**Hand-over after customer visit: air exercise bike**

The customer sells fitness equipment for the home. Their buyers want to train legs and arms together, sitting down with the back supported, in a spare room. They need an air exercise bike: a fan wheel, pedals, moving handlebars, a wide saddle and a backrest. They expect 30,000 a year.

What they told me:

- Riders weigh up to 100 kg. Take 1,000 N on the saddle, 1,000 N on either pedal when someone stands up, 200 N back against the rest and 200 N on each grip. It must not tip in use.
- Use is indoors, dry, a few half-hour rides a week.
- In use it must fit a floor space of 1,350 x 750 mm.
- One adult moves it, so 20 kg at most.
- Saddle height adjusts by at least 120 mm, measured upright, without tools.
- Each grip travels at least 350 mm per stroke, in time with the pedals.
- The rider changes the resistance while riding, and it stays where it is set. At 60 crank turns a minute it must reach at least 200 W.
- Pedals clear the floor by at least 50 mm. Riders can't see them well from the saddle, so the tread must wait right side up.
- A 12 mm finger must not reach the drive between crank and fan.
- Pedal threads are 1/2 inch x 20, left-handed on the left. Their service dealers hold taps and nuts for nothing else.
- A display shows time, speed and distance, with no mains lead and a battery that the owner can change.
- The feet come off with hand tools, for the carton.

We can draw on the usual trade base: moulding, die casting, machining, tube and sheet work, forging, welding, sintering, extrusion, plating and painting, plus suppliers of springs, rubber, textiles, foam, electronics, bearings and standard hardware.

## Design

## What a 100 kg rider does to the frame

The saddle must sit well behind the pedals, so most of the rider's weight goes to the rear foot. With the seat at its highest, the load acts about 170 mm ahead of that foot, and the feet stand 1,012 mm apart. The rear foot carries 1,000 x 842 / 1,012 = 832 N.

A standing rider puts 1,000 N on a level crank of 178 mm. The 52-tooth wheel has a pitch radius of 105 mm, so the chain pulls 1,000 x 178 / 105.2 = 1,690 N.

## Main choices

| Question | Option | Result |
|---|---|---|
| Resistance | Air alone | Eight blades at 240 rpm take about 3 W. 200 W needs about four times the speed, so a second chain stage. Rejected |
| | Fan plus a strap on its rim | About 270 W from a 47 N spring. Chosen |
| Arm drive | Separate eccentric on the crank | Needs a radius of about 150 mm for a 350 mm stroke, nearly a second crank arm. Rejected |
| | Link on the pedal spindle | Uses the 178 mm crank that is already there. Chosen |
| Chain pull | Front legs alone | About 380 MPa in the right leg. Rejected |
| | Stays from crank to fan axle | Close the force within the drive. Chosen |
| Crank | One piece | A long forging, bent both ways, to thread through the bearings |
| | Two arms cottered in a spindle | One forged blank serves both sides, and the chain wheel is welded to a short spindle. Chosen |

The air figure is 8 x ½ x 1.2 x 1.2 x 0.055 m x (25.1 rad/s)³ x (0.224 m)⁴ / 4. For the leg, I treat a 25 x 1.5 mm tube as pinned at both ends, with the axle 283 mm up its 644 mm. The right leg takes 87% of the pull: 0.87 x 1,690 x 283 x 361 / 644 / 614 mm³ = 380 MPa, and the steel yields at 235.

## A spine that comes apart

One 50 x 1.8 mm tube runs from the rear leg up to a head plate, where two front legs and the arms' pivot tube meet. Behind the seat tube it sees 832 N x 403 mm / 3,170 mm³ = 106 MPa. A gusset behind the seat tube spreads the rider's leverage. Two more, one on each side, brace the spine against the head plate.

The rear leg plugs into the spine on a 46 mm spigot with two M8 bolts. Two more hold the front foot.

## Load from a strap, set by a knob

The chain drives the fan at 52/13 = 4 to 1. A 20 mm webbing strap wraps 201 degrees of the rim. The wheel drags it away from its fixed end at the head plate, so the spring holds the slack end and a light spring is enough.

The spring gives 2.1 N/mm and is stretched 1.5 to 22.5 mm, so 3 to 47 N. With friction of 0.2, the drag is 47 x (e^0.7 − 1) = 48 N. At 0.226 m and 25.1 rad/s that makes about 270 W.

The knob turns an M8 screw, which draws a captive nut; the nut pulls a wire and the wire stretches the spring. The thread locks itself. The full range takes about 17 turns.

A stainless band spreads the heat over the rim. It lies on 1 mm of silicone, which gives as the plastic wheel grows.

## One crank turn, one arm stroke

A 408 mm link joins each pedal spindle to the foot of a handlebar, 451 mm below the pivot. The bar swings 47 degrees. At about 530 mm above the pivot the grip moves 2 x 530 x sin 23.4° = 420 mm. The foam starts 445 mm from the pivot, where a hand still moves 2 x 445 x sin 23.4° = 353 mm; from 378 mm it would get only about 300. The linkage itself sets both ends of the stroke.

## Saddle and back move together

The post is a 25 x 2.5 mm tube with holes 40 mm apart, which give five settings. The knob's 7 mm pilot enters a hole and carries 1,000 x cos 24° = 914 N in shear, or 24 MPa. At the highest setting 103 mm of post remain in the tube.

At the tube's mouth the saddle load gives 1,000 N x 0.12 m / 906 mm³ = 132 MPa. The backrest adds 200 N x 0.49 m / 906 mm³ = 108 MPa. The sum is 240 MPa, so the post is S355.

## Pedals that wait tread up

A steel block in a keel under each pedal turns the tread upward. The spindle is a shoulder bolt: 1,000 N x 69 mm on its 16 mm shank is 171 MPa. Its shoulder seats on the crank's eye, which keeps most of that bending off the thread while it is tight.

## Pieces and processes at 30,000 a year

| Pieces | Material | Process and what it asks |
|---|---|---|
| Spine, legs, feet, links | S235 | Sawn, bent or stamped; stock sizes, tube bends of two diameters' radius or more |
| Seat tube, post, handlebars, backrest tube, head and hanger plates | S355 | The same, where stress is higher; welded parts powder coated |
| Crank arms | 42CrMo4 | Forged, quenched and tempered, stub and eye machined, chromed |
| Pedal spindles | 23MnB4 | Headed, rolled threads |
| Small sprocket, wire nut | Sintered steel | Pressed along the axis, so no undercuts |
| Fan | PA6-GF30 | Moulded on its steel hub; chosen for the rim's heat |
| Pedals | PA6-GF30 | Moulded; even walls, draft |
| Covers, guard, grilles, knobs | PP | Moulded; even walls, draft |
| Pivot and link bushes | PA6 | Moulded; run on steel, so the link spacers' running ends must be masked from paint |
| Saddle base, pad shell, meter case | ABS | Moulded |
| Cushions | Foam, coated cloth | Moulded foam, stretched cover |

The main bought parts are the chain, 6907 and 6000 bearings, cotters, chain tugs, magnet, reed sensor, display, CR2032 cell and fasteners.

## Order of assembly

1. Weld and coat the frame, rear leg, seat post and handlebars.
2. Fit the sensor and chain guard, then the spindle with its chain wheel.
3. Build the fan wheel, slide it into the slotted axle plates, and fit and tension the chain.
4. Fit the brake, trims and crank arms. Run the cranks under load, retighten the cotters, then fit the chain covers.
5. Bolt on the rear leg and front foot.
6. Fit the pivot rod, handlebars, links and pedals.
7. Fit the seat, its knob and the meter.

## Check against the brief

| Target | Verdict |
|---|---|
| 1,000 N on saddle | Missed. Main tubes are well under yield, but I estimate about 310 MPa locally at the gusset's toe, which will bed in slightly. The spine and rear leg need a thicker wall, worked out with the backrest's load and for fatigue, and a slimmer spigot to fit inside; this adds weight |
| 1,000 N on a pedal | To be tested. Spindle 171 MPa. The crank arm's 17 mm neck sees 200 MPa in bending and 184 in twist, together about 380, so the forging must be quenched and tempered. PP would leave the pedal a thin margin, so it is PA6-GF30. The cotters will bed in and need retightening, which the factory does after a loaded run, before the chain covers go on. The hanger plates need a proof load |
| 200 N on the rest | Missed until the spine is thicker. The post sees 240 MPa with the saddle load, in S355, but this load also adds to the stress at the gusset's toe |
| 200 N on each grip | Missed until the head gussets and handlebars are stronger. The seam at the head plate is the weak spot. When one grip is pushed and the other pulled, it would see an estimated 200 MPa, reversing, and welds soon crack at that. The two gussets raise the section there from 79,000 to 215,000 mm⁴, which leaves about 200 x 79 / 215 = 73 MPa at the tube. But their outer edges stand 45 mm from the middle, against the tube's 25, and see about 73 x 45 / 25 = 130 MPa, still too much for a weld when it reverses. Behind them the bare tube is no stronger than before. Their thickness and length have to be worked out with the thicker spine. At its sleeve's weld each handlebar sees 200 x 530 / 770 mm³ = 138 MPa, also reversing, and needs a thicker tube. The seams and the gussets' ends then need an endurance run |
| No tipping | Saddle load met: the saddle's rear edge stays about 120 mm ahead of the rear foot. Sideways met: a pedal's load acts 167 mm from the middle, and the feet bear at least 217 mm out. Leaning back hard: 200 N at 1.12 m tips with 224 Nm and the rider's weight holds 170, so the share of the bike's own weight has to be worked out, then tested |
| 1,350 x 750 mm | Met: about 1,190 x 644 mm with the seat highest |
| 20 kg | Missed. My estimate of the pieces is about 24 kg, to which the thicker spine and rear leg, the stronger head gussets and handlebars and the rim guard will add. The chain stays and pedal weights account for about 0.8 kg. Thinner tubes would be too weak. Would the buyer take transport wheels instead? |
| 120 mm of saddle height | Met: 160 x cos 24° = 146 mm |
| 350 mm grip travel | Met: 420 mm with the hands at the top of the grips, 353 mm at the foam's lower end |
| 200 W, adjustable, holds its setting | To be tested; it rests on the strap's friction |
| 50 mm pedal clearance | Met: 285 − 178 − 36 = 71 mm with the pedal level, and 68 mm with it tilted up to 40 degrees |
| Tread up | To be tested |
| 12 mm finger | To be tested with a probe at the covers and guard |
| Pedal thread | Met: 12.7 mm with 1.27 mm pitch, left-handed on the left |
| Display | Battery met: one coin cell under a screwed hatch, no mains lead. The readings are to be tested with the controller's software |
| Feet off with hand tools | Met: two bolts each |
| Dry rooms, half-hour rides | Steel is painted, plated or blackened, which suits a dry room. Heat isn't shown: 270 W goes into 0.035 m² of band, beside silicone, a polyester strap and PP grilles. Their temperatures have to be worked out, and the strap's wear tested |

Three risks remain. There is no freewheel, so the cranks turn as long as the fan does. The small sprocket must become one; its seat on the hub, over the bearing, and its line with the chain wheel have to be worked out. The ends of the links' bolts pass the front legs with about 10 mm to spare, where ISO 13854 asks 25 mm for a finger. They need more room or a shield, and children must keep away in use. This gap and the links' others must be checked for trapped fingers. The rim band gets hot in long, hard rides. It needs a fixed, vented guard, tested for heat; how to hold it clear of the strap and the spring has to be worked out.

Open points:

- The model that follows doesn't have the thicker spine and rear leg, the slimmer spigot, the stronger head gussets and handlebars, the freewheel, the rim guard or the change at the links' bolts.
- Release waits for these, and for the check of the links' gaps.
- It also waits for the buyer's answer on weight and for the sums and tests in the table.

design.py (build123d, millimetres) builds the pieces and their assembly, and ends with product, the parts list, where each made piece names the folder of its shop programs. Its other words: bodies: what moves as one, the first standing still; joins: how the copies of a body hold; joints: a tree, each at 0 in the pose drawn; stops: copies that meet at the end of a range; loops: pins that close a linkage; couples: gears, screws, belts and cables; springs: their two ends; cables: drawn only; order: each copy with the way it comes from, and how far; show: about six seconds of the product at work; seat: steadied by a rider; limbs: a latch, tab or flap that bends as part of its piece; carries: the load of its use; yearly: how many are made in a year; spec: the ratings, loads, sizes and flows of such a product. Part 1 of 3:

FILE: design.py
"""Fan-wheel exercise bike with moving handlebars and a backrest. +x is forward; the rider's right is -y."""
from math import acos, asin, atan2, cos, degrees, dist, hypot, radians, sin, tan

from build123d import *


RIGHT, LEFT = SIDES = (-1, 1)
UP, DOWN = (Align.CENTER, Align.CENTER, Align.MIN), (Align.CENTER, Align.CENTER, Align.MAX)
CUT, COMMON = Mode.SUBTRACT, Mode.INTERSECT
ALONG_X, ALONG_Y, FLIP = Rot(0, 90, 0), Rot(-90, 0, 0), Rot(180, 0, 0)


def place(point, heading=0):
    """At (x, z) on the middle plane, with X raised by the heading."""
    return Pos(point[0], 0, point[1]) * Rot(0, -heading, 0)


def outward(side, y):
    """y off the middle plane on that side, with Z pointing away from it."""
    return Pos(0, side * y, 0) * Rot(-90 * side, 0, 0)


def step(point, heading, length):
    return point[0] + length * cos(radians(heading)), point[1] + length * sin(radians(heading))


def bearing_to(a, b):
    return degrees(atan2(b[1] - a[1], b[0] - a[0]))


def xz(at):
    return at.position.X, at.position.Z


def run(moves):
    """Path and end of stock that starts along X. A move is a feed, or a bend (angle toward Z, radius[, turn before it])."""
    at, edges = Location(), []
    for move in moves:
        if isinstance(move, tuple):
            angle, radius, turn = (*move, 0)[:3]
            centre = Pos(0, 0, radius if angle > 0 else -radius)
            arc = [at * Rot(turn, 0, 0) * centre * Rot(0, -angle * k / 2, 0) * centre.inverse() for k in range(3)]
            edges.append(Edge.make_three_point_arc(*(p.position for p in arc)))
            at = arc[-1]
        else:
            edges.append(Edge.make_line(at.position, (at := at * Pos(move, 0, 0)).position))
    return Wire(edges), at


def outline(corners):
    """A face from corners (x, y) or (x, y, radius)."""
    points, edges, ends = [Vector(c[:2]) for c in corners], [], []
    for k, p in enumerate(points):
        a, b = (points[k - 1] - p).normalized(), (points[(k + 1) % len(points)] - p).normalized()
        radius, half = (*corners[k], 0)[2], radians(a.get_angle(b)) / 2
        ends.append((p + a * radius / tan(half), p + b * radius / tan(half)))
        if radius:
            edges.append(Edge.make_three_point_arc(ends[k][0], p + (a + b).normalized() * (radius / sin(half) - radius), ends[k][1]))
    edges += [Edge.make_line(ends[k - 1][1], ends[k][0]) for k in range(len(ends)) if (ends[k - 1][1] - ends[k][0]).length > 1e-6]
    face = Face(Wire.combine(edges)[0])
    return face if face.normal_at().Z > 0 else -face


def drill(holes):
    """Holes (place, diameter, depth), each along its place's -Z."""
    for at, d, depth in holes:
        with Locations(at):
            Cylinder(d / 2, depth, align=DOWN, mode=CUT)


def through(at, d, length):
    return at * Pos(0, 0, length / 2), d, length


def post(at, d, height, draft=1, mode=Mode.ADD):
    """A drafted boss or core, d across at its foot."""
    with Locations(at):
        Cone(d / 2, d / 2 - height * tan(radians(draft)), height, align=UP, mode=mode)


# Frame. A tube is (diameter, wall)
MAIN_TUBE, LEG_TUBE, BAR_TUBE, PIVOT_TUBE = (50, 1.8), (25, 1.5), (25, 2), (25, 4)
FOOT_TUBE, SEAT_TUBE, POST_TUBE = (50, 1.5), (33, 2), (25, 2.5)
MAIN_R, LEG_R, PLATE = MAIN_TUBE[0] / 2, LEG_TUBE[0] / 2, 4
CROWN, FRONT_FOOT, PIVOT, CRANK, AXLE = (0, 55), (1012, 32), (873, 661), (476, 285), (884, 294)
SLOPE, REAR_LEG, SPINE_R = 37.5, 222, 1000
SPINE_MOVES = [398, (-18, SPINE_R), 118]
SPINE = place(step(CROWN, SLOPE, REAR_LEG), SLOPE)
HEAD = SPINE * run(SPINE_MOVES)[1]
LEG_Y, LEG_LENGTH, LEG_LEAN = 60, dist(FRONT_FOOT, PIVOT), bearing_to(FRONT_FOOT, PIVOT) - 90
LEG = place(FRONT_FOOT, LEG_LEAN)
AXLE_ON_LEG = (LEG.inverse() * place(AXLE)).position
PILOT, M4, M8_HOLE, M8_HEAD = 3.4, 4, 9, (13, 5.3)  # for ST4.2, tapped, clear, hexagon
FRONT_FOOT_LENGTH, FOOT_BOLT_Y, FOOT_PLATE_T, FOOT_PLATE_LENGTH, FOOT_PLATE_WRAP = 500, 100, 2.5, 230, 100
ARCH_ANGLE = 8
REAR_FOOT_MOVES = [102, (-2 * ARCH_ANGLE, 1000), 102]
SPIGOT_TUBE, SPIGOT_ENDS = (46, 2), (-100, 88)
PLUG_D, PLUG_ROWS, PLUG_SPLAY = 12, (-22, -82), 45  # four plug welds in the rear leg's underside hold the spigot
COLLAR_D, COLLAR_T = 54, 3
JOINT_BOLTS = [Pos(14, 0, 0) * FLIP, Pos(68, 0, 0) * outward(RIGHT, 0)]
PIVOT_HALF, ROD_D, ROD_HALF, GREASE_Y = 74, 16, 153, 112
BUSH_SEAT, ROD_THREAD, ROD_RELIEF = (20, 14), 8, (6.2, 2.5)
SHELL_TUBE, SHELL_HALF, HANGER_Y = (60, 5), 32, 22
EAR_SCREW, SENSOR, SENSOR_D = (66, 144), (0, 80), 8  # from the crank's axis
COVER_PEG, COVER_GROMMET = (-45, -10), (8, 12)  # from the crank's axis; the grommet's bore and hole
HEAD_HALF, STRAP_SCREW, LEAD_HOLE, LEAD_IN = LEG_Y - LEG_R, -33, 10, 380
PIVOT_ON_HEAD = (HEAD.inverse() * place(PIVOT)).position
HEAD_TOP = PIVOT_ON_HEAD.Z - ((PIVOT_TUBE[0] / 2) ** 2 - (PIVOT_ON_HEAD.X - PLATE) ** 2) ** 0.5  # this edge is welded along the pivot tube
HEAD_PLATE = [(-HEAD_HALF, -40, 2), (HEAD_HALF, -40, 2), (HEAD_HALF, HEAD_TOP, 2), (-HEAD_HALF, HEAD_TOP, 2)]
CLAMP_PITCH, CLAMP_T, STRAP_SQUEEZE = 30, 3, 0.3
HEAD_HOLES = [((side * CLAMP_PITCH / 2, STRAP_SCREW), M4) for side in SIDES] + [((0, LEAD_HOLE), 6)]

# Seat
SEAT_ON_SPINE, SEAT_RAKE, SEAT_FOOT, SEAT_TOP, KNOB_AT = 286, 13.5, 15, 292, 250
SEAT = SPINE * Pos(SEAT_ON_SPINE, 0, 0) * Rot(0, SEAT_RAKE, 0)
POST_ENDS, POST_PITCH, POST_TRAVEL, POST_MITRE = (109, 473), 40, 80, 16.5
SADDLE = SEAT * Pos(0, 0, POST_ENDS[1]) * Rot(0, POST_MITRE, 0)
SADDLE_T, SADDLE_BOLTS = 5, [(30, -24), (30, 24), (132, 0)]
SADDLE_PLATE = [(-30, -52, 14), (22, -52, 20), (62, -22, 40), (148, -15, 12)]  # its right half
SADDLE_RIB_T, SADDLE_RIB_TIP, SADDLE_RIB_DEPTH = 4, 118, 20
SADDLE_PLAN = [(-48, 0), (-51, 70), (-46, 128), (-10, 152), (34, 134), (76, 78), (118, 48), (162, 39), (189, 25), (196, 0)]
SADDLE_LEVELS = [(0, 0), (0.35, 0.09), (0.65, 0.26), (0.86, 0.48), (0.97, 0.74), (1, 1)]  # height, draw-in
SADDLE_HEIGHT, SADDLE_FALL, SKIN, WRAP = 71, 0.13, 1, 15
DISH_X, DISH_R, DISH_DEPTH = 50, 400, 6
BACK_ON_POST, BACK_SIDE, BACK_WALL, BACK_MOVES = 428, 30, 1.5, [110, (-83.8, 112), 237]
BACK = place(xz(SEAT * Pos(0, 0, BACK_ON_POST)), 181)
BACK_TOP = BACK * run(BACK_MOVES)[1]
PAD = BACK_TOP * Pos(-48, 0, -BACK_SIDE / 2) * FLIP
PAD_R, PAD_BOTTOM, PAD_CORNER, PAD_RIM, PAD_THICK, PAD_WALL, PAD_BOLTS = 116, -95, 38, 14, 39, 3, (32, -60)
PAD_BORDER, PAD_VENT = (9, 22, 0.8), (76, 4)
LUG_T, KNOB_BOLT, KNOB_HEAD = 4, 60, 17  # the brake knob's M8 x 60; a knob's bolt head lies 17 above its foot
STUD_D, STUD_PITCH, STUD_LENGTH, STUD_PILOT, STUD_CONE = 10, 1.5, 38, (7, 3.5), (3, 3)
GUIDE_LENGTH, GUIDE_FLANGE, GUIDE_DRAFT = 54, (36, 4), 0.009
POST_BUSH_AT, POST_BUSH_PLAY, POST_PIN, POST_PIN_AT = POST_ENDS[0] + 1, 0.4, (4, 28), 9
TRIM_WALL, TRIM_R, TRIM_EDGE, REAR_TRIM_AXIS, REAR_TRIM_RIDGE, TRIM_SEAM = 2, 19, 15.6, (37, 334), 315, 17
REAR_TRIM_SCREW, FRONT_TRIM_SCREW, FRONT_TRIM_TIP, FRONT_TRIM_FALL = 151, 447, (492, 23.5), 18.5

# Drive: 1/2 x 1/8 inch chain of 98 links, 4 to 1
CHAIN_PITCH, CHAIN_WIDTH, WHEEL_TEETH, SPROCKET_TEETH, TEETH_Y, TEETH_T = 12.7, 10.2, 52, 13, 43.5, 3
CRANK_R, CRANK_HEADING, CRANK_D, CRANK_Y, CRANK_BEND, EYE_D, EYE_T = 178, -94, 17, 92, 22, 24, 12
STUB_D, STUB_END, STUB_COLLAR, STUB_FLAT, NOTCH = 20, 30, 22.5, 5.9, 10
COTTER_D, COTTER_Y, COTTER_OFFSET, COTTER_TAPER, COTTER_SEAT = 9.5, 54, 9.5, 4, 11.5  # 3/8 inch bicycle cotter
CRANK_BEARING, FAN_BEARING = (35, 41, 55, 10), (10, 15.1, 26, 8)  # 6907 and 6000: bore, inner ring, outside, width
TIGHT, FLOAT = 0.01, 0.3  # the rings that turn sit tight, those that stand slide; end float
SPINDLE_HALF, SPINDLE_D, SPINDLE_SHOULDER, SPINDLE_WAIST, CLIP_GROOVE = 64, 34.8, 40, (30, 40), (33, 1.6)  # groove for DIN 471, 35 mm
PEDAL_THREAD, PEDAL_PITCH, PEDAL_THREAD_LENGTH, PEDAL_SHANK, PEDAL_HEAD = 12.7, 1.27, 22, 16, (21, 6)  # 1/2 inch x 20, left-handed on the left
PEDAL_LENGTH, PEDAL_BOSS, PEDAL_HUB, PEDAL_HALF, DECK, KEEL, TOE_SLOTS = 114, 18, 13.5, 30, (13, 16), (13.8, 36), [(24, 46), (128, 0)]
WEIGHT, WEIGHT_Z, KEEL_SCREW_PITCH, WEIGHT_HOLE, WEIGHT_SINK = (86, 20, 12), -29.5, 56, 4.5, (9, 6)
TOE_WIDTH, TOE_T, TOE_FOOT, TOE_LEG, TOE_HOLE, TOE_PITCH, TOE_HEAD = 30, 2, 4.5, 34, (12, 4), 8, (3, 19)

# Fan wheel
FAN_R, RIM_R, RIM_HALF, GLUE, BAND_T, BLADES, SPOKES, RINGS, RING_PITCH = 234, 224, 13, 1, 0.8, 8, 16, 14, 10.8
GRILLE_WALL, GRILLE_BORE, GRILLE_SCREW_R, GRILLE_SEAT, GRILLE_TOP = 2.5, 44, 210, 20, 29.5
GRILLE_INSIDE = [(FAN_R, RIM_HALF), (219, RIM_HALF), (217, GRILLE_SEAT), (202, GRILLE_SEAT), (140, GRILLE_TOP), (GRILLE_BORE / 2, GRILLE_TOP)]
HUB_TUBE, HUB_HALF, HUB_SHOULDER, SPROCKET_SEAT, SPROCKET_HUB, FAN_HALF = (35, 6), 49, 33, 31, 39, 28
AXLE_HALF, AXLE_D, AXLE_THREAD, AXLE_PLATE_Y, TUG_T, TUG_LENGTH = 73, 13, 17, 53, 6, 92
COVER = place(CRANK, bearing_to(CRANK, AXLE))
COVER_Y, COVER_DEPTH, COVER_WALL, COVER_R, NOSE_X, NOSE_R = HANGER_Y + PLATE, 44, 2.5, 143, 404, 55
COVER_BOSS, COVER_SCREWS, CRANK_HOLE = (385, 45, 51.5), [(437, -23), (437, 23)], 44
GUARD_Z, GUARD_T, GUARD_LIP, GUARD_SCREWS, GUARD_TIE = 9.5, 2, 15, [(-52, 25), (35, 52), (-24, -38)], (-103, -72)
GUARD_LIP_T, GUARD_RAIL, GUARD_HOOK, GUARD_NOSE = 3, 15, 420, (454, -6)  # the lip's root; the rail's width, its end and its screw
NOTCH_X = 436  # the covers' walls end close to the axle plates
AXLE_PLATE = place(AXLE, LEG_LEAN)
STAY_BAR, STAY_RISE, STAY_SPLAY, STAY_BEND, STAY_LAPS, STAY_SLOT = (20, 4), 3.5, 5.5, 10, (24, 47), (68, 24)  # the guard's slot: start, width
STAY = COVER * place((0, 0), STAY_RISE) * Pos(SHELL_TUBE[0] / 2, 0, 0)

# Arms
BAR_Y, BAR_AHEAD, LEVER, BAR_TAIL, LINK, LINK_WIDTH, LINK_T, JOG_ANGLE = 122, 23.5, 450, 22, 408, 34, 4, 12
BUSH_FLANGE, BUSH_LENGTH, PLAY, SLEEVE_LENGTH = 2, 12, 0.3, 60
SLEEVE_Y = PIVOT_HALF + 2 * BUSH_FLANGE + PLAY
GRIP_TUBE, GRIP_MOVES, GRIP_TURN = (33, 4.6), [20, (79, 65), 122], 76  # the foam starts 445 from the pivot
LINK_HOLE, LINK_FLANGE, LINK_BUSH, SPACER_TUBE, SPACER_PROUD = 20, 6.5, 11, (PEDAL_SHANK, 3.75), 1
SPACER_LENGTH = SPACER_PROUD + BAR_TUBE[0] + LINK_BUSH + 2 * PLAY
REAR_BUSH_Y, FRONT_BUSH_Y = CRANK_Y + EYE_T / 2 + PLAY, BAR_Y - LEG_R - PLAY
JOG = REAR_BUSH_Y + LINK_FLANGE - (FRONT_BUSH_Y - LINK_FLANGE - LINK_T)
PEDAL_Y, SHANK_LENGTH = REAR_BUSH_Y + LINK_BUSH + PLAY, LINK_BUSH + PEDAL_LENGTH + 3 * PLAY

# Brake
ADJUSTER = place((749, 639), 40)
BARREL_R, BARREL_LENGTH, HOUSING_WALL, HOUSING_TAIL, HOUSING_SCREW, WIRE_HOLE = 15, 46, 2.5, -96, -81, (-62, 5)
NUT_T, NUT_AT, NUT_TRAVEL, WIRE_DROP, LEAD = 8, -28.5, 10.5, 10.5, 1.25
STRAP_WIDTH, STRAP_T, STRAP_OFF, STRAP_TAIL, STRAP_SPARE, STRAP_LAP = 20, 1.5, 208, 150, 35, 30
RING_WIRE, RING_SIDE = 3, 32
SPRING_WIRE, SPRING_D, SPRING_FITTED, SPRING_FREE, TERMINAL_LENGTH = 1.6, 12, 80, 68, 47
WIRE_TUBE, WIRE_MOUTH, WIRE_MOVES = (6, 0.8), 18, [43, (-78, 22), 1]

# Meter
METER_TILT, METER_AT = 12, 84
METER = place(PIVOT, METER_TILT) * Pos(METER_AT, 0, PLATE / 2)
METER_BASE_ROWS, METER_TOP_ROWS = [(0, 58, 33), (6, 66.5, 41.5), (14, 70, 45)], [(14, 70, 45), (24, 67, 42), (31, 59, 35)]
METER_WALL, METER_FEET, METER_SCREWS = 2, [(-30, 0), (-10, 0)], [(x, y) for x in (-17, 42) for y in (-19.5, 19.5)]
BOARD_Z, BOARD_T, WINDOW_X, WINDOW, DISPLAY, KEY_X, KEY = 19, 1.6, 13, (34, 38), (42, 46), -36, (9, 13)
METER_CEILING, METER_CUP, METER_LEAD = METER_TOP_ROWS[-1][0] - METER_WALL, BOARD_Z - 2, (-42, 0)
KEY_PEG, KEY_RISE, HEADROOM = 5.3, 3.5, METER_CEILING - BOARD_Z - BOARD_T
BRACKET_HOLES = [(at, 4.5) for at in METER_FEET] + [(METER_LEAD, 6)]
BRACKET = [(LEG_R - METER_AT, -15, 1.5), (-1, -15, 6), (-1, 15, 6), (LEG_R - METER_AT, 15, 1.5)]
HATCH, HATCH_AT, HATCH_SCREW = (32, 42, 6), (19, 4), (19, 20.5)


def on_spine(s):
    """s along the spine's axis, within its bend."""
    return SPINE * run([SPINE_MOVES[0], (-degrees((s - SPINE_MOVES[0]) / SPINE_R), SPINE_R)])[1]


def pedal_point(side):
    return step(CRANK, CRANK_HEADING + 90 * (side + 1), CRANK_R)


def link_point(side):
    """Where link and handlebar meet."""
    lever, gap = hypot(LEVER, BAR_AHEAD), dist(PIVOT, pedal_point(side))
    return step(PIVOT, bearing_to(PIVOT, pedal_point(side)) + degrees(acos((lever**2 + gap**2 - LINK**2) / (2 * lever * gap))), lever)


def arm(side):
    """On the pivot, X up the handlebar and Z to the rear."""
    return place(PIVOT, bearing_to(link_point(side), PIVOT) - degrees(atan2(BAR_AHEAD, LEVER)))


def bar_moves(side):
    return [715, (22, 150, -12 * side), 155 + GRIP_MOVES[0], (*GRIP_MOVES[1], -GRIP_TURN * side), GRIP_MOVES[2]]


def tube(size, start, end, holes=()):
    with BuildPart() as p:
        with BuildSketch(Plane.XY.offset(start)):
            Circle(size[0] / 2)
            Circle(size[0] / 2 - size[1], mode=CUT)
        extrude(amount=end - start)
        drill(holes)
    return p.part


def bent_tube(size, moves, holes=()):
    with BuildPart() as p:
        with BuildSketch(Plane.YZ):
            Circle(size[0] / 2)
            if size[1]:
                Circle(size[0] / 2 - size[1], mode=CUT)
        sweep(path=run(moves)[0])
        drill(holes)
    return p.part


def bent_strip(width, thickness, moves, holes=()):
    with BuildPart() as p:
        with BuildSketch(Plane.YZ):
            Rectangle(width, thickness)
        sweep(path=run(moves)[0])
        drill(holes)
    return p.part


def plate(corners, holes, thickness):
    """A flat stamping; a hole is (centre, diameter)."""
    with BuildPart() as p:
        with BuildSketch():
            add(outline(corners))
            for centre, d in holes:
                with Locations(centre):
                    Circle(d / 2, mode=CUT)
        extrude(amount=thickness)
    return p.part


def mirrored(side):
    """A whole outline from its half at -y."""
    return side + [(c[0], -c[1], *c[2:]) for c in side[::-1]]


def turned(corners):
    """A profile of (r, z[, radius]) about Z."""
    with BuildPart() as p:
        with BuildSketch(Plane.XZ):
            add(outline(corners))
        revolve()
    return p.part


# ---- Frame
STRAP_R = RIM_R + GLUE + BAND_T + STRAP_T / 2
LOOP_R = (RING_WIRE + STRAP_T) / 2
STRAP_END = place(step(step(AXLE, STRAP_OFF, STRAP_R + LOOP_R), STRAP_OFF - 90, STRAP_TAIL), STRAP_OFF - 90)
TERMINAL = STRAP_END * Pos(SPRING_FITTED, 0, 0) * ALONG_X
WIRE_GUIDE = STRAP_END * Pos(SPRING_FITTED + WIRE_MOUTH, 0, 0)
JOINT_HOLES = [through(at, M8_HOLE, 60) for at in JOINT_BOLTS]
SPINE_PILOTS = [(Pos(s, 0, 30), PILOT, 15) for s in (REAR_TRIM_SCREW, FRONT_TRIM_SCREW)] + [(SPINE.inverse() * ADJUSTER * Pos(HOUSING_SCREW, 0, -5), PILOT, 20)]
SPINE_HOLES = JOINT_HOLES + SPINE_PILOTS + [  # hand hole for the wire's nipple, wire guide, sensor lead, seat tube's vent
    (SPINE.inverse() * ADJUSTER * Pos(*WIRE_HOLE, -5), 14, 25), (SPINE.inverse() * TERMINAL * Pos(0, 0, 50) * FLIP, WIRE_TUBE[0] + 0.2, 25),
    (Pos(LEAD_IN, 0, -30) * FLIP, 6, 15), (Pos(SEAT_ON_SPINE + 6, 0, 30), 4, 15)]
SEAT_TUBE_HOLES = [through(Rot(0, 90 - SEAT_RAKE, 0), 2 * MAIN_R, 60)] + [(Pos(0, 0, KNOB_AT) * outward(side, 20), d, 12) for side, d in zip(SIDES, (STUD_D + 1, M8_HOLE))]
LEG_ENDS = (22, LEG_LENGTH - 4)
LEG_HOLES = [through(ALONG_Y, 2 * (MAIN_R + FOOT_PLATE_T), 30), through(Pos(0, 0, LEG_LENGTH) * ALONG_Y, PIVOT_TUBE[0], 30),
             through(Pos(0, 0, AXLE_ON_LEG.Z) * ALONG_X, 6.6, 30)]
SCREW_HOLE = (Pos(0, LEG_R + 0.5, 0) * ALONG_Y, M4, 9)
REAR_LEG_ENDS = (5, REAR_LEG - COLLAR_T)
REAR_LEG_HOLES = [through(ALONG_Y, 2 * MAIN_R, 60)] + [  # cope, plug welds
    (Rot(0, 0, side * PLUG_SPLAY) * Pos(MAIN_R + 1, 0, REAR_LEG + row) * ALONG_X, PLUG_D, 12) for row in PLUG_ROWS for side in SIDES]
SPIGOT_HOLES = [(ALONG_X.inverse() * at, d, depth) for at, d, depth in JOINT_HOLES]

FRONT_FOOT_HOLES = [through(Pos(0, 0, side * FOOT_BOLT_Y) * ALONG_Y, M8_HOLE, 60) for side in SIDES]
FOOT_PLATE_HOLES = [(Pos(0, side * FOOT_BOLT_Y, MAIN_R + 4), M8_HOLE, 10) for side in SIDES]
SHELL_SEATS = [(Pos(0, 0, side * SHELL_HALF) * Rot(90 - 90 * side, 0, 0), CRANK_BEARING[2] + TIGHT, CRANK_BEARING[3] + FLOAT / 2) for side in SIDES]


def make_spine():
    return bent_tube(MAIN_TUBE, SPINE_MOVES, SPINE_HOLES)


def make_seat_tube():
    return tube(SEAT_TUBE, SEAT_FOOT, SEAT_TOP, SEAT_TUBE_HOLES)


def make_front_leg():
    return tube(LEG_TUBE, *LEG_ENDS, LEG_HOLES)


def bush_seats(start, end):
    return [(Pos(0, 0, start) * FLIP, *BUSH_SEAT), (Pos(0, 0, end), *BUSH_SEAT)]


def make_pivot_tube():
    return tube(PIVOT_TUBE, -PIVOT_HALF, PIVOT_HALF, [SCREW_HOLE, *bush_seats(-PIVOT_HALF, PIVOT_HALF)])

def make_head_plate():
    return plate(HEAD_PLATE, HEAD_HOLES, PLATE)


def make_meter_bracket():
    return plate(BRACKET, BRACKET_HOLES, PLATE)


def make_foot_plate():
    with BuildPart() as p:
        with BuildSketch(Plane.YZ.rotated((0, -FOOT_PLATE_WRAP / 2, 0))):
            with Locations((0, MAIN_R + FOOT_PLATE_T / 2)):
                Rectangle(FOOT_PLATE_LENGTH, FOOT_PLATE_T)
        revolve(axis=Axis.Y, revolution_arc=FOOT_PLATE_WRAP)
        drill(FOOT_PLATE_HOLES)
    return p.part


def hanger_outline():
    """About the crank's axis. The top edge follows the spine, and the front runs up to it as a gusset."""
    drop, half = (MAIN_R**2 - HANGER_Y**2) ** 0.5 + 0.05, 4.6
    corner = SPINE * Pos(SPINE_MOVES[0] + (SPINE_R - drop) * tan(radians(half)), 0, -drop)
    edge = [xz(SPINE * Pos(250, 0, -drop)), xz(corner), step(xz(corner), SLOPE - 2 * half, 92)]
    rear, knee, tip = [(x - CRANK[0], z - CRANK[1]) for x, z in edge]
    return [(*rear, 3), (-36, -60, 38), (32, -38, 38), (108, 178, 220), (tip[0] + 2, tip[1] - 9, 3), (*tip, 3), (*knee, SPINE_R - drop)]


HANGER_HOLES = [((0, 0), SHELL_TUBE[0] + 0.2), *((at, M4) for at in (EAR_SCREW, *GUARD_SCREWS)), (SENSOR, SENSOR_D + 0.5), (COVER_PEG, COVER_GROMMET[1]),
                ((36, 98), 46)]  # the last saves weight
TAB_X = -AXLE_ON_LEG.X - (LEG_R**2 - (LEG_Y - AXLE_PLATE_Y - PLATE) ** 2) ** 0.5
AXLE_PLATE_OUTLINE = [(-18, -18, 3), (18, -38, 8), (TAB_X, -38, 2), (TAB_X, 28, 2), (10, 28, 8), (-18, 18, 3), (-18, 5.1, 2), (12, 5.1, 5), (12, -5.1, 5), (-18, -5.1, 2)]
AXLE_PLATE_HOLES = [(xz(AXLE_PLATE.inverse() * COVER * place(at)), M4) for at in COVER_SCREWS] + [(xz(AXLE_PLATE.inverse() * COVER * place(GUARD_NOSE)), 5)]


def make_hanger_plate():
    return plate(hanger_outline(), HANGER_HOLES, PLATE)


def make_axle_plate():
    return plate(AXLE_PLATE_OUTLINE, AXLE_PLATE_HOLES, PLATE)


STAY_RAMP = (AXLE_PLATE_Y - HANGER_Y - 2 * STAY_BEND * (1 - cos(radians(STAY_SPLAY)))) / sin(radians(STAY_SPLAY))
STAY_MOVES = [STAY_LAPS[0], (STAY_SPLAY, STAY_BEND), STAY_RAMP, (-STAY_SPLAY, STAY_BEND), STAY_LAPS[1]]


def make_chain_stay():
    """Takes the chain's pull off the front legs. It laps the hanger at the crank shell, and the axle plate above its slot; under the cover"""
    return bent_strip(*STAY_BAR, STAY_MOVES)


def make_crank_shell():
    return tube(SHELL_TUBE, -SHELL_HALF, SHELL_HALF, SHELL_SEATS)


def make_rear_leg():
    return tube(MAIN_TUBE, *REAR_LEG_ENDS, REAR_LEG_HOLES)


def make_spigot():
    return tube(SPIGOT_TUBE, *SPIGOT_ENDS, SPIGOT_HOLES)


def make_joint_collar():
    """On the spigot, between rear leg and spine."""
    bore = SPIGOT_TUBE[0] / 2 + 0.25
    return turned([(bore, 0), (COLLAR_D / 2, 0), (COLLAR_D / 2 - 0.1, COLLAR_T, 1.2), (bore, COLLAR_T)])


def make_rear_foot():
    return bent_tube(FOOT_TUBE, REAR_FOOT_MOVES)


def make_front_foot():
    return tube(FOOT_TUBE, -FRONT_FOOT_LENGTH / 2, FRONT_FOOT_LENGTH / 2, FRONT_FOOT_HOLES)


CAP_DEPTH = 36


def make_foot_cap():
    """Soft, and stretched over the tube's end."""
    grip = MAIN_R - 0.6
    with BuildPart() as p:
        add(turned([(grip, 0), (29.5, 0), (29.5, 3), (FRONT_FOOT[1], 3), (31.3, CAP_DEPTH + 4, 5), (14, CAP_DEPTH + 6.5, 60), (0, CAP_DEPTH + 6.5),
                    (0, CAP_DEPTH + 3), (grip - 5, CAP_DEPTH + 2), (grip - 3, CAP_DEPTH), (grip, CAP_DEPTH)]))
        with PolarLocations(FRONT_FOOT[1] + 14, 8, 22.5):  # flutes
            with Locations((0, 0, -1)):
                Cone(15.2, 16.2, CAP_DEPTH + 8, align=UP, mode=CUT)
    return p.part


# ---- Trims, drawn on the spine's rear end
def arch(radius, depth, lean=1.5):
    """A round-topped section about the origin whose flanks spread for draft."""
    x, y = radius * cos(radians(lean)), radius * sin(radians(lean))
    foot = x + (depth + y) * tan(radians(lean))
    return Face(Wire([Edge.make_three_point_arc((x, y), (0, radius), (-x, y)), *Wire.make_polygon([(-x, y), (-foot, -depth), (foot, -depth), (x, y)], close=False).edges()]))


def solid_spine(grow=0):
    return bent_tube((2 * (MAIN_R + grow), 0), SPINE_MOVES)


def by_seat_tube(ahead, up):
    return xz(SPINE.inverse() * SEAT * Pos(ahead, 0, up))


GUSSET_T, GUSSET_TOE, GUSSET_TOP, SEAT_REAR = 2.5, 195, 130, -SEAT_TUBE[0] / 2 - 0.05
GUSSET = [(GUSSET_TOE, MAIN_R + 0.05, 1.5), (by_seat_tube(SEAT_REAR, 22)[0] - 7, MAIN_R + 0.05, 1.5), (*by_seat_tube(SEAT_REAR, 30), 1.5), (*by_seat_tube(SEAT_REAR, GUSSET_TOP + 6), 1.5)]


def make_seat_gusset():
    """Takes the rider's leverage off the foot of the seat tube; under the rear trim"""
    return plate(GUSSET, [], GUSSET_T)


HEAD_GUSSET = [(-60, MAIN_R + 0.05, 1.5), (-6, MAIN_R + 0.05, 1.5), (-0.05, MAIN_R + 6, 1.5), (-0.05, 45, 1.5), (-5, 45, 1.5)]  # from the spine's front end


def make_head_gusset():
    """One on each side of the spine, against the twist when one grip is pushed and the other pulled"""
    return plate(HEAD_GUSSET, [], PLATE)


def rear_trim_body(inset):
    with BuildPart() as p:
        with BuildSketch(Plane.YZ.offset(REAR_TRIM_AXIS[0]).shift_origin((REAR_TRIM_AXIS[0], 0, REAR_TRIM_AXIS[1] - REAR_TRIM_RIDGE - TRIM_R))):
            add(arch(TRIM_R - inset, 150))
        revolve(axis=Axis((REAR_TRIM_AXIS[0], 0, REAR_TRIM_AXIS[1]), (0, -1, 0)), revolution_arc=75)
        if not inset:
            top, knee = by_seat_tube(2, 142), by_seat_tube(TRIM_SEAM, 85)
            with BuildSketch(Plane.XZ):
                add(outline([(100, 0), (knee[0] + 2, 0), knee, top, by_seat_tube(-40, 186), (103, 60)]))
            extrude(amount=40, both=True, mode=COMMON)
            post(Pos(REAR_TRIM_SCREW, 0, MAIN_R + 2.5), 9, 30, -1, CUT)
    return p.part


def front_trim_body(inset):
    with BuildPart() as p:
        with BuildSketch(Plane(place(FRONT_TRIM_TIP, -FRONT_TRIM_FALL) * Pos(30, 0, -TRIM_R) * Plane.YZ.location)):
            add(arch(TRIM_R - inset, 90))
        extrude(amount=-260)
        if not inset:
            high = by_seat_tube(TRIM_SEAM + 0.5, 130)
            with BuildSketch(Plane.XZ):
                add(outline([by_seat_tube(TRIM_SEAM + 0.5, 0), (FRONT_TRIM_TIP[0] - 5, -4), (FRONT_TRIM_TIP[0] - 8, high[1]), high]))
            extrude(amount=40, both=True, mode=COMMON)
            post(Pos(FRONT_TRIM_SCREW, 0, FRONT_TRIM_SEAT), 9, 30, -1, CUT)
    return p.part


FRONT_TRIM_SEAT = MAIN_R + 1.3


def trim(body, screw, seat):
    with BuildPart() as room:
        add(body(TRIM_WALL))
        post(Pos(screw, 0, 15), 12.5, 50, -1, CUT)
    with BuildPart() as p:
        add(body(0))
        add(room.part, mode=CUT)
        add(solid_spine(0.03), mode=CUT)
        split(bisect_by=Plane.XY.offset(TRIM_EDGE))
        drill([(Pos(screw, 0, seat + 1), 4.5, 10)])
    return p.part


def make_rear_trim():
    with BuildPart() as p:
        add(trim(rear_trim_body, REAR_TRIM_SCREW, MAIN_R + 2.5))
        split(bisect_by=Plane(SPINE.inverse() * SEAT * Pos(TRIM_SEAM + 0.01, 0, 0) * ALONG_X), keep=Keep.BOTTOM)
    return p.part


def make_front_trim():
    return trim(front_trim_body, FRONT_TRIM_SCREW, FRONT_TRIM_SEAT)


# ---- Seat
POST_HOLES = [(Pos(0, 0, KNOB_AT + k * POST_PITCH) * outward(RIGHT, 13), STUD_PILOT[0] + 0.5, 10) for k in range(-2, 5)]  # the backrest leaves the lower five in reach
POST_PIN_HOLE = through(Pos(0, 0, POST_PIN_AT) * ALONG_Y, POST_PIN[0], 32)
POST_HOLES += [(Pos(0, 0, POST_BUSH_AT) * POST_PIN_HOLE[0], *POST_PIN_HOLE[1:])]
BACK_HOLES = [through(BACK.inverse() * PAD * Pos(x, 0, -BACK_SIDE / 2) * ALONG_Y, M8_HOLE, 34) for x in PAD_BOLTS]
BACK_HOLES += [through(BACK.inverse() * SEAT * Pos(0, 0, BACK_ON_POST), POST_TUBE[0], 50)]
LUG_HOLES = [through(Pos(x, 0, -BACK_SIDE / 2) * ALONG_Y, 8.5, 44) for x in PAD_BOLTS]


def make_seat_post():
    with BuildPart() as p:
        add(tube(POST_TUBE, POST_ENDS[0], POST_ENDS[1] + 10, POST_HOLES))
        split(bisect_by=Plane(SEAT.inverse() * SADDLE), keep=Keep.BOTTOM)
    return p.part


GUIDE_HOLE = (Pos(0, 0, KNOB_AT - SEAT_TOP) * outward(RIGHT, 16), STUD_D + 1, 8)
SEAT_BORE_R, POST_R = SEAT_TUBE[0] / 2 - SEAT_TUBE[1], POST_TUBE[0] / 2


def make_post_guide(holes=(GUIDE_HOLE,)):
    """It fits tube and post at its top. The knob's stud passes through it, and opposite that a ramped pip snaps into the seat tube"""
    outside, bore, taper = SEAT_BORE_R, POST_R + 0.15, GUIDE_DRAFT * GUIDE_LENGTH
    with BuildPart() as pip:
        with BuildSketch(Plane.YZ.offset(-2.5).shift_origin((-2.5, 0, KNOB_AT - SEAT_TOP))):
            Polygon((bore + 0.9, -3.5), (outside - taper, -3.5), (outside + 0.35, 2), (outside + 0.35, 3.5), (bore + 0.9, 3.5), align=None)
        extrude(amount=5)
    with BuildPart() as p:
        add(pip.part)
        add(turned([(bore + taper + 0.04, -GUIDE_LENGTH), (outside - taper, -GUIDE_LENGTH), (outside, 0), (GUIDE_FLANGE[0] / 2, 0), (GUIDE_FLANGE[0] / 2 - 0.1, 2.5, 0.5),
                    (bore + 2, GUIDE_FLANGE[1]), (bore, GUIDE_FLANGE[1])]))
        drill(holes)
    return p.part


def make_post_bush(holes=(POST_PIN_HOLE,)):
    """Pinned on the post's foot, which it guides in the seat tube. At the top setting it meets the post guide"""
    length = SEAT_TOP - GUIDE_LENGTH - POST_TRAVEL - POST_BUSH_AT
    outside, bore, taper = SEAT_BORE_R - POST_BUSH_PLAY / 2, POST_R + 0.1, GUIDE_DRAFT * length
    with BuildPart() as p:
        add(turned([(bore, 0), (outside, 0), (outside - taper, length), (bore + taper, length)]))
        drill(holes)
    return p.part


def make_backrest_tube():
    with BuildPart() as p:
        with BuildSketch(Plane.YZ):
            RectangleRounded(BACK_SIDE, BACK_SIDE, 3)
            RectangleRounded(BACK_SIDE - 2 * BACK_WALL, BACK_SIDE - 2 * BACK_WALL, 3 - BACK_WALL, mode=CUT)
        sweep(path=run(BACK_MOVES)[0])
        drill(BACK_HOLES)
    return p.part


def knob(radius, flutes, flute_r, bolt):
    """A fluted cup moulded over the head of its bolt."""
    top = KNOB_HEAD + 8.3
    with BuildPart() as p:
        add(turned([(bolt / 2, 0), (7.3, 0), (7.6, 11), (10, KNOB_HEAD - 2), (10.2, top - 3),
                    (radius - 4.2, top - 3, 1), (radius - 3.8, 3), (radius, 3), (radius - 0.6, top, 3), (0, top), (0, KNOB_HEAD), (bolt / 2, KNOB_HEAD)]))
        with PolarLocations(radius + flute_r - 1.4, flutes, 180 + 180 / flutes):
            Cone(flute_r, flute_r + 0.8, top + 1, align=UP, mode=CUT)
        with Locations((0, 0, KNOB_HEAD)):
            add(hexagon(*M8_HEAD), mode=CUT)
    return p.part


def make_seat_knob():
    return knob(26, 7, 30, STUD_D)


def make_brake_knob():
    return knob(22, 12, 4, 8)


STUD_TIP = [(0, -STUD_LENGTH - STUD_PILOT[1] - STUD_CONE[1]), (STUD_CONE[0] / 2, -STUD_LENGTH - STUD_PILOT[1] - STUD_CONE[1]),
            (STUD_PILOT[0] / 2, -STUD_LENGTH - STUD_PILOT[1]), (STUD_PILOT[0] / 2, -STUD_LENGTH)]


def make_seat_stud():
    """M10. Its cone finds the post's hole, its pilot carries the rider, and its shoulder presses the post"""
    with BuildPart() as p:
        add(hexagon(*M8_HEAD))
        add(turned([*STUD_TIP, (STUD_D / 2, -STUD_LENGTH), (STUD_D / 2, 0), (0, 0)]))
    return p.part


SADDLE_HOLES = [(at, M8_HOLE) for at in SADDLE_BOLTS]
POST_FRONT = [((POST_R + 0.05) / cos(radians(POST_MITRE)) + drop * tan(radians(POST_MITRE)), -drop, 2) for drop in (4, SADDLE_RIB_DEPTH)]
SADDLE_RIB = [*POST_FRONT, (SADDLE_RIB_TIP, -6, 2), (SADDLE_RIB_TIP, 0, 2), (POST_FRONT[0][0] + 4, 0, 2)]


def make_saddle_plate():
    """Welded on the post's end. It reaches under the sit bones and the nose."""
    return plate(mirrored(SADDLE_PLATE), SADDLE_HOLES, SADDLE_T)


def make_saddle_rib():
    """Welded to post and plate, under the nose."""
    return plate(SADDLE_RIB, [], SADDLE_RIB_T)


def saddle_level(rise, draw, inset):
    ring = [Vector(p) for p in SADDLE_PLAN + [(x, -y) for x, y in SADDLE_PLAN[-2:0:-1]]]
    middle, reach = (SADDLE_PLAN[0][0] + SADDLE_PLAN[-1][0]) / 2, (SADDLE_PLAN[-1][0] - SADDLE_PLAN[0][0]) / 2
    plan = [Vector(middle + (p.X - middle) * (1 - 48 * draw / reach), p.Y * (1 - 0.4 * draw)) for p in ring]
    plan = [p + (plan[(k + 1) % len(plan)] - plan[k - 1]).cross(Vector(0, 0, 1)).normalized() * inset * (1 - draw) for k, p in enumerate(plan)]
    points = [(p.X, p.Y, rise * (SADDLE_HEIGHT - SADDLE_FALL * p.X - inset * rise**2)) for p in plan]
    return Edge.make_spline(points, periodic=True, parameters=list(range(len(points) + 1)))


def saddle_body(inset):
    with BuildPart() as p:
        loft([Face(Wire([saddle_level(*level, inset)])) for level in SADDLE_LEVELS])
        with Locations(place((DISH_X, SADDLE_HEIGHT - SADDLE_FALL * DISH_X), -degrees(SADDLE_FALL)) * Pos(0, 0, DISH_R - DISH_DEPTH) * ALONG_Y * Rot(0, 0, 180)):
            Sphere(DISH_R + inset, mode=CUT)
    return p.part


BASE_T = 4


def plate_recess(grow):
    with BuildPart() as p:
        with BuildSketch(Plane.XY.offset(grow / 4)):
            add(outline(mirrored(SADDLE_PLATE)))
            offset(amount=grow + 0.5)
        extrude(amount=SADDLE_T + grow * 3 / 4, taper=2)
    return p.part


def saddle_ribs():
    """The base's hump over the plate, its bosses and ribs"""
    with BuildPart() as p:
        add(plate_recess(BASE_T))
        for at in SADDLE_BOLTS:
            post(Pos(*at, SADDLE_T + 1), 20, 11)
        with BuildSketch(Plane.XY.offset(1)):
            with Locations((66, -9), (66, 9)):
                Rectangle(210, 3.4)
            with Locations((-24, 0), (6, 0)):
                Rectangle(3.4, 230)
            with Locations((48, 0)):
                Rectangle(3.4, 180)
            with Locations((90, 0)):
                Rectangle(3.4, 90)
        extrude(amount=23, taper=0.8)
    return p.part


def make_saddle_base():
    """Three bolts lie with their heads in hexagon pockets under the foam."""
    with BuildPart() as p:
        add(saddle_body(SKIN))
        split(bisect_by=Plane.XY.offset(BASE_T), keep=Keep.BOTTOM)
        add(saddle_ribs())
        add(plate_recess(0), mode=CUT)
        with BuildSketch(Plane.XY.offset(SADDLE_T + BASE_T)), Locations(*SADDLE_BOLTS):
            RegularPolygon(M8_HEAD[0] / 2 + 0.1, 6, major_radius=False)
        extrude(amount=9, taper=-1, mode=CUT)
        drill([(Pos(*at, SADDLE_T + BASE_T), 8.5, BASE_T) for at in SADDLE_BOLTS])
    return p.part


def make_saddle_foam():
    with BuildPart() as p:
        add(saddle_body(SKIN))
        split(bisect_by=Plane.XY.offset(BASE_T))
        add(saddle_ribs(), mode=CUT)
    return p.part


def saddle_skin():
    with BuildPart() as p:
        add(saddle_body(0))
        add(saddle_body(SKIN), mode=CUT)
    return p.part

def make_saddle_cover():
    """Vinyl cloth, stretched over the foam, turned under the base and glued there."""
    with BuildPart() as p:
        add(saddle_skin())
        extrude(saddle_body(0).faces().sort_by(Axis.Z)[0], amount=SKIN)
        extrude(Face(Wire([saddle_level(0, 0, WRAP)])), amount=SKIN, dir=(0, 0, -1), mode=CUT)
    return p.part


def pad_outline(inset):
    r, low = PAD_R - inset, PAD_BOTTOM + inset
    return outline([(low, -r, PAD_CORNER - inset), (r, -r, r), (r, r, r), (low, r, PAD_CORNER - inset)])


def pad_body(inset, foot, head, edge):
    """The pad's D shape, drafted from foot to head, where its edge is rounded."""
    with BuildPart() as p:
        with BuildSketch(Plane.XY.offset(foot)):
            add(pad_outline(inset))
        extrude(amount=head - foot, taper=2)
        fillet(p.faces().sort_by(Axis.Z)[-1 if head > foot else 0].edges(), edge)
    return p.part


def make_pad_shell(holes=LUG_HOLES):
    with BuildPart() as p:
        add(pad_body(0, PAD_RIM, 0, 7))
        add(pad_body(PAD_WALL, PAD_RIM, PAD_WALL, 7 - PAD_WALL), mode=CUT)
        with BuildSketch():  # sunk border
            add(pad_outline(PAD_BORDER[0]))
            add(pad_outline(PAD_BORDER[1]), mode=CUT)
        extrude(amount=PAD_BORDER[2], mode=CUT)
        drill([(Pos(PAD_VENT[0], 0, PAD_WALL), PAD_VENT[1], PAD_WALL)])
        with BuildSketch(Plane.XY.offset(1)):  # lugs beside the tube, each with two gussets
            for side in SIDES:
                with Locations(*[(x, side * (BACK_SIDE + LUG_T) / 2) for x in PAD_BOLTS]):
                    Rectangle(28, LUG_T)
        extrude(amount=-27, taper=0.5)
        for side in SIDES:
            for x in (x + shift for x in PAD_BOLTS for shift in (-11.5, 11.5)):
                loft([Pos(x, side * (BACK_SIDE / 2 + 2 + w / 2), z) * Face.make_rect(t, w) for z, t, w in ((1, 2.4, 18), (-18, 1.8, 2.5))])
        drill(holes)
    return p.part


def make_pad_foam():
    with BuildPart() as p:
        add(pad_body(PAD_WALL + SKIN + 0.5, 7, PAD_THICK - SKIN, 15))
        add(pad_body(PAD_WALL + SKIN + 0.5, 7, PAD_WALL, 3))
    return p.part

def make_pad_cover():
    """Its edge is tucked inside the shell's rim."""
    with BuildPart() as p:
        add(pad_body(PAD_WALL + 0.5, 7, PAD_THICK, 15 + SKIN))
        add(pad_body(PAD_WALL + SKIN + 0.5, 7, PAD_THICK - SKIN, 15), mode=CUT)
    return p.part


# ---- Crank and pedals
# Each end of the spindle, and each arm, is drawn with Z outward along the axis and X toward its pedal
SPINDLE_SIDES, SPINDLE_BORE = (Pos(), Rot(0, 180, 0)), STUB_D + 0.1
COTTER = Pos(0, COTTER_OFFSET, COTTER_Y) * ALONG_X
COTTER_FLAT = Pos(0, 0, COTTER_Y) * Rot(0, 0, COTTER_TAPER) * Pos(0, STUB_FLAT, 0) * ALONG_Y
COTTER_HOLES = [through(COTTER, COTTER_D + 0.05, 40), (COTTER * Pos(0, 0, COTTER_SEAT + 10), 14, 10)]
ARM_EYE, BEND_START, EYE_MOUTH = Pos(CRANK_R, 0, CRANK_Y), CRANK_Y - CRANK_BEND, (13, 2)  # the mouth takes the thread's run-out
STUB_NECK = [(STUB_COLLAR / 2, SPINDLE_HALF + 2), (CRANK_D / 2, BEND_START), (0, BEND_START)]


def make_crank_spindle():
    seat, groove, waist, end = (CRANK_BEARING[0] + TIGHT) / 2, -SHELL_HALF - CLIP_GROOVE[1], SPINDLE_WAIST[1] / 2, SPINDLE_D / 2
    steps = [(end, -SPINDLE_HALF, groove), (CLIP_GROOVE[0] / 2, groove, -SHELL_HALF), (seat, -SHELL_HALF, -waist), (SPINDLE_WAIST[0] / 2, -waist, waist),
             (seat, waist, SHELL_HALF), (SPINDLE_SHOULDER / 2, SHELL_HALF, TEETH_Y), (end, TEETH_Y, SPINDLE_HALF), (SPINDLE_BORE / 2, SPINDLE_HALF, -SPINDLE_HALF)]
    with BuildPart() as p:
        add(turned([(r, z) for r, *ends in steps for z in ends]))
        drill([(side * at, d, depth) for side in SPINDLE_SIDES for at, d, depth in COTTER_HOLES])
    return p.part


def crank_bar():
    """The arm between stub and eye, toward which it is drawn down to an oval."""
    neck, oval = CRANK_R - 45, CRANK_R - EYE_D / 2 - 2
    with BuildPart() as p:
        add(bent_tube((CRANK_D, 0), [(90, CRANK_BEND), neck - CRANK_BEND]).moved(Pos(0, 0, BEND_START) * Rot(0, -90, 0) * FLIP))
        for x, thick in ((neck, CRANK_D), (oval, EYE_T - 1)):
            with BuildSketch(Plane.YZ.offset(x)), Locations((0, CRANK_Y)):
                Ellipse(CRANK_D / 2, thick / 2)
        loft()
        extrude(p.faces().sort_by(Axis.X)[-1], amount=8)
    return p.part


def make_crank_arm():
    """A forging. Its stub is notched for the cotter, and its eye is faced and tapped for the pedal."""
    with BuildPart() as p:
        add(crank_bar())
        add(turned([(0, STUB_END), (STUB_D / 2, STUB_END), (STUB_D / 2, SPINDLE_HALF), (STUB_COLLAR / 2, SPINDLE_HALF), *STUB_NECK]))
        with Locations(COTTER_FLAT):
            Box(2 * STUB_D, NOTCH, STUB_D, align=UP, mode=CUT)
        with Locations(ARM_EYE):
            Cylinder(EYE_D / 2, EYE_T)
        with Locations(ARM_EYE * Pos(0, 0, EYE_T / 2)):
            CounterBoreHole(PEDAL_THREAD / 2, EYE_MOUTH[0] / 2, EYE_MOUTH[1], EYE_T)
    return p.part


def pitch_radius(teeth):
    return CHAIN_PITCH / 2 / sin(radians(180 / teeth))


def sprocket_outline(teeth):
    """Seats of 4 mm radius for the rollers, between straight flanks."""
    pitch, flank = pitch_radius(teeth), 22 + 90 / teeth
    root, corners = pitch - 4 / sin(radians(flank)), []
    tip = step((root, 0), flank, (pitch + 2.6 - root) / cos(radians(flank)))
    for k in range(teeth):
        for (x, y), radius in (((tip[0], -tip[1]), 0.8), ((root, 0), 4), (tip, 0.8)):
            corners.append((*step((0, 0), 360 * k / teeth + bearing_to((0, 0), (x, y)), hypot(x, y)), radius))
    return corners


WHEEL_HOLES = [((0, 0), SPINDLE_D + 0.2)] + [(step((0, 0), 30 + 60 * k, 62), 52) for k in range(6)]


def make_chain_wheel():
    return plate(sprocket_outline(WHEEL_TEETH), WHEEL_HOLES, TEETH_T)


SPROCKET_LENGTH = TEETH_Y + TEETH_T - HUB_SHOULDER


def make_sprocket():
    with BuildPart() as p:
        add(plate(sprocket_outline(SPROCKET_TEETH), [], TEETH_T))
        Cylinder(SPROCKET_HUB / 2, SPROCKET_LENGTH, align=UP)
        Cylinder(SPROCKET_SEAT / 2 - 0.02, SPROCKET_LENGTH, align=UP, mode=CUT)
    return p.part


def make_pedal_spindle():
    """A shoulder bolt. Screwed home on the crank's eye, it leaves link and pedal their end play."""
    with BuildPart() as p:
        add(hexagon(*PEDAL_HEAD))
        Cylinder(PEDAL_SHANK / 2, SHANK_LENGTH, align=DOWN)
        Cylinder(PEDAL_THREAD / 2, SHANK_LENGTH + PEDAL_THREAD_LENGTH, align=DOWN)
    return p.part


PEDAL_ENDS = [Pos(BUSH_FLANGE, 0, 0) * ALONG_X, Pos(PEDAL_LENGTH - BUSH_FLANGE, 0, 0) * ALONG_X * FLIP]  # Z into the hub
DECK_MIDDLE, DECK_LENGTH = (PEDAL_BOSS + PEDAL_LENGTH - BUSH_FLANGE) / 2, PEDAL_LENGTH - BUSH_FLANGE - PEDAL_BOSS
KEEL_AT = Pos(DECK_MIDDLE, 0, WEIGHT_Z)
WEIGHT_HOLES = [Pos(side * KEEL_SCREW_PITCH / 2, 0, -WEIGHT[2] / 2) * FLIP for side in SIDES]
KEEL_BOSSES = [KEEL_AT * at * FLIP * Pos(0, 0, WEIGHT[2]) for at in WEIGHT_HOLES]


def toe_slot(side, k):
    """The strap runs aslant, from the front of the pedal's inner end to its outer tab."""
    ends = [(x, -side * y) for x, y in TOE_SLOTS]
    return Pos(*ends[k]) * Rot(0, 0, bearing_to(*ends))


def toe_tabs(side):
    with BuildSketch(Plane.XY.offset(DECK[0])) as tabs:
        for k, (shift, size) in enumerate(((9, (42, 39, 5)), (-8, (42, 44, 8)))):
            with Locations(toe_slot(side, k) * Pos(shift, 0)):
                RectangleRounded(*size)
    return tabs.sketch


def pedal_core(at):
    with BuildPart() as p:
        post(at, BUSH_SEAT[0], PEDAL_LENGTH / 2 - BUSH_FLANGE, 0.57)
    return p.part


def make_pedal(side):
    """A ribbed deck on a hub that takes two bushes, and a keel for the weight. Each end of the strap hangs on a T-headed lug that points away from the foot."""
    middle, length = DECK_MIDDLE, DECK_LENGTH
    with BuildPart() as hub, Locations(PEDAL_ENDS[0]):
        Cylinder(PEDAL_HUB, PEDAL_LENGTH - 2 * BUSH_FLANGE - 1, align=UP)
    with BuildPart() as pockets:
        with BuildSketch(Plane.XY.offset(-KEEL[1])), Locations((middle, 0)):
            Rectangle(WEIGHT[0] + 1, WEIGHT[1] + 0.6)
        extrude(amount=KEEL[1], taper=0.6)
        with BuildSketch(Plane.XY.offset(DECK[1])), Locations((middle, 0)), GridLocations((length - 4) / 3, 0, 3, 1):
            Rectangle((length - 4) / 3 - 3, 2 * KEEL[0] - 6)
        extrude(amount=-DECK[1] + 2, taper=1)
        add(hub.part, mode=CUT)
        with BuildSketch(), Locations((middle, 0)), GridLocations(0, PEDAL_HALF - 3 + KEEL[0], 1, 2):
            RectangleRounded(length - 7, PEDAL_HALF - 3 - KEEL[0], 3)
        extrude(amount=DECK[0], taper=1)
    with BuildPart() as p:
        with BuildSketch(), Locations((middle, 0)):
            RectangleRounded(length, 2 * PEDAL_HALF, 6)
        extrude(amount=DECK[1], taper=0.6)
        with BuildSketch(), Locations((middle, 0)):
            RectangleRounded(length, 2 * KEEL[0], 1)
        extrude(amount=-KEEL[1], taper=0.8)
        extrude(toe_tabs(side), amount=DECK[1] - DECK[0])
        with BuildSketch(Plane.XY.offset(DECK[0])):  # ribs under the tabs
            for y, rib in ((-17 * side, 31), (20 * side, 14)):
                with Locations(toe_slot(side, 1) * Pos(2 - rib / 2, y)):
                    Rectangle(rib, 3)
            with Locations(toe_slot(side, 0) * Pos(5, 0), toe_slot(side, 0) * Pos(22, 0)):
                Rectangle(3, 36)
        extrude(amount=-11, taper=1)
        add(hub.part)
        add(pockets.part, mode=CUT)
        for at in KEEL_BOSSES:
            post(at, 8.8, 12, -1)
            post(at, PILOT + 0.1, 11, 0.5, CUT)
        with BuildSketch(Plane.XY.offset(DECK[1])):  # tread
            with Locations(*[(middle, y * way) for y in (15, 25) for way in SIDES]):
                Rectangle(length - 16, 2.5)
        extrude(amount=1.5)
        with BuildSketch(Plane.XY.offset(DECK[0])):
            for k, out in enumerate(SIDES):
                with Locations(toe_slot(side, k) * Pos(out * 3, 0)):
                    Rectangle(TOE_T + TOE_HEAD[0] + 3.5, TOE_WIDTH + 0.6)
                with Locations(toe_slot(side, k)):
                    Rectangle(TOE_T + 1, TOE_HOLE[0] - 1, mode=CUT)
                with Locations(toe_slot(side, k) * Pos(out * (TOE_T + TOE_HEAD[0]) / 2, 0)):
                    RectangleRounded(*TOE_HEAD, 1, mode=CUT)
        extrude(amount=DECK[1] - DECK[0], mode=CUT)
        for at in PEDAL_ENDS:
            add(pedal_core(at), mode=CUT)
    return p.part


def make_pedal_weight():
    """It keeps the tread up. Two screws from below hold it on bosses in the keel"""
    with BuildPart() as p:
        Box(*WEIGHT)
        with Locations(*WEIGHT_HOLES):
            CounterBoreHole(WEIGHT_HOLE / 2, WEIGHT_SINK[0] / 2, WEIGHT_SINK[1])
    return p.part


TOE_MOVES = [TOE_LEG, (-180, dist(*TOE_SLOTS) / 2), TOE_LEG]
TOE_HOLES = [DECK[0] + TOE_HOLE[1] / 2 - TOE_FOOT + k * TOE_PITCH for k in range(4)]
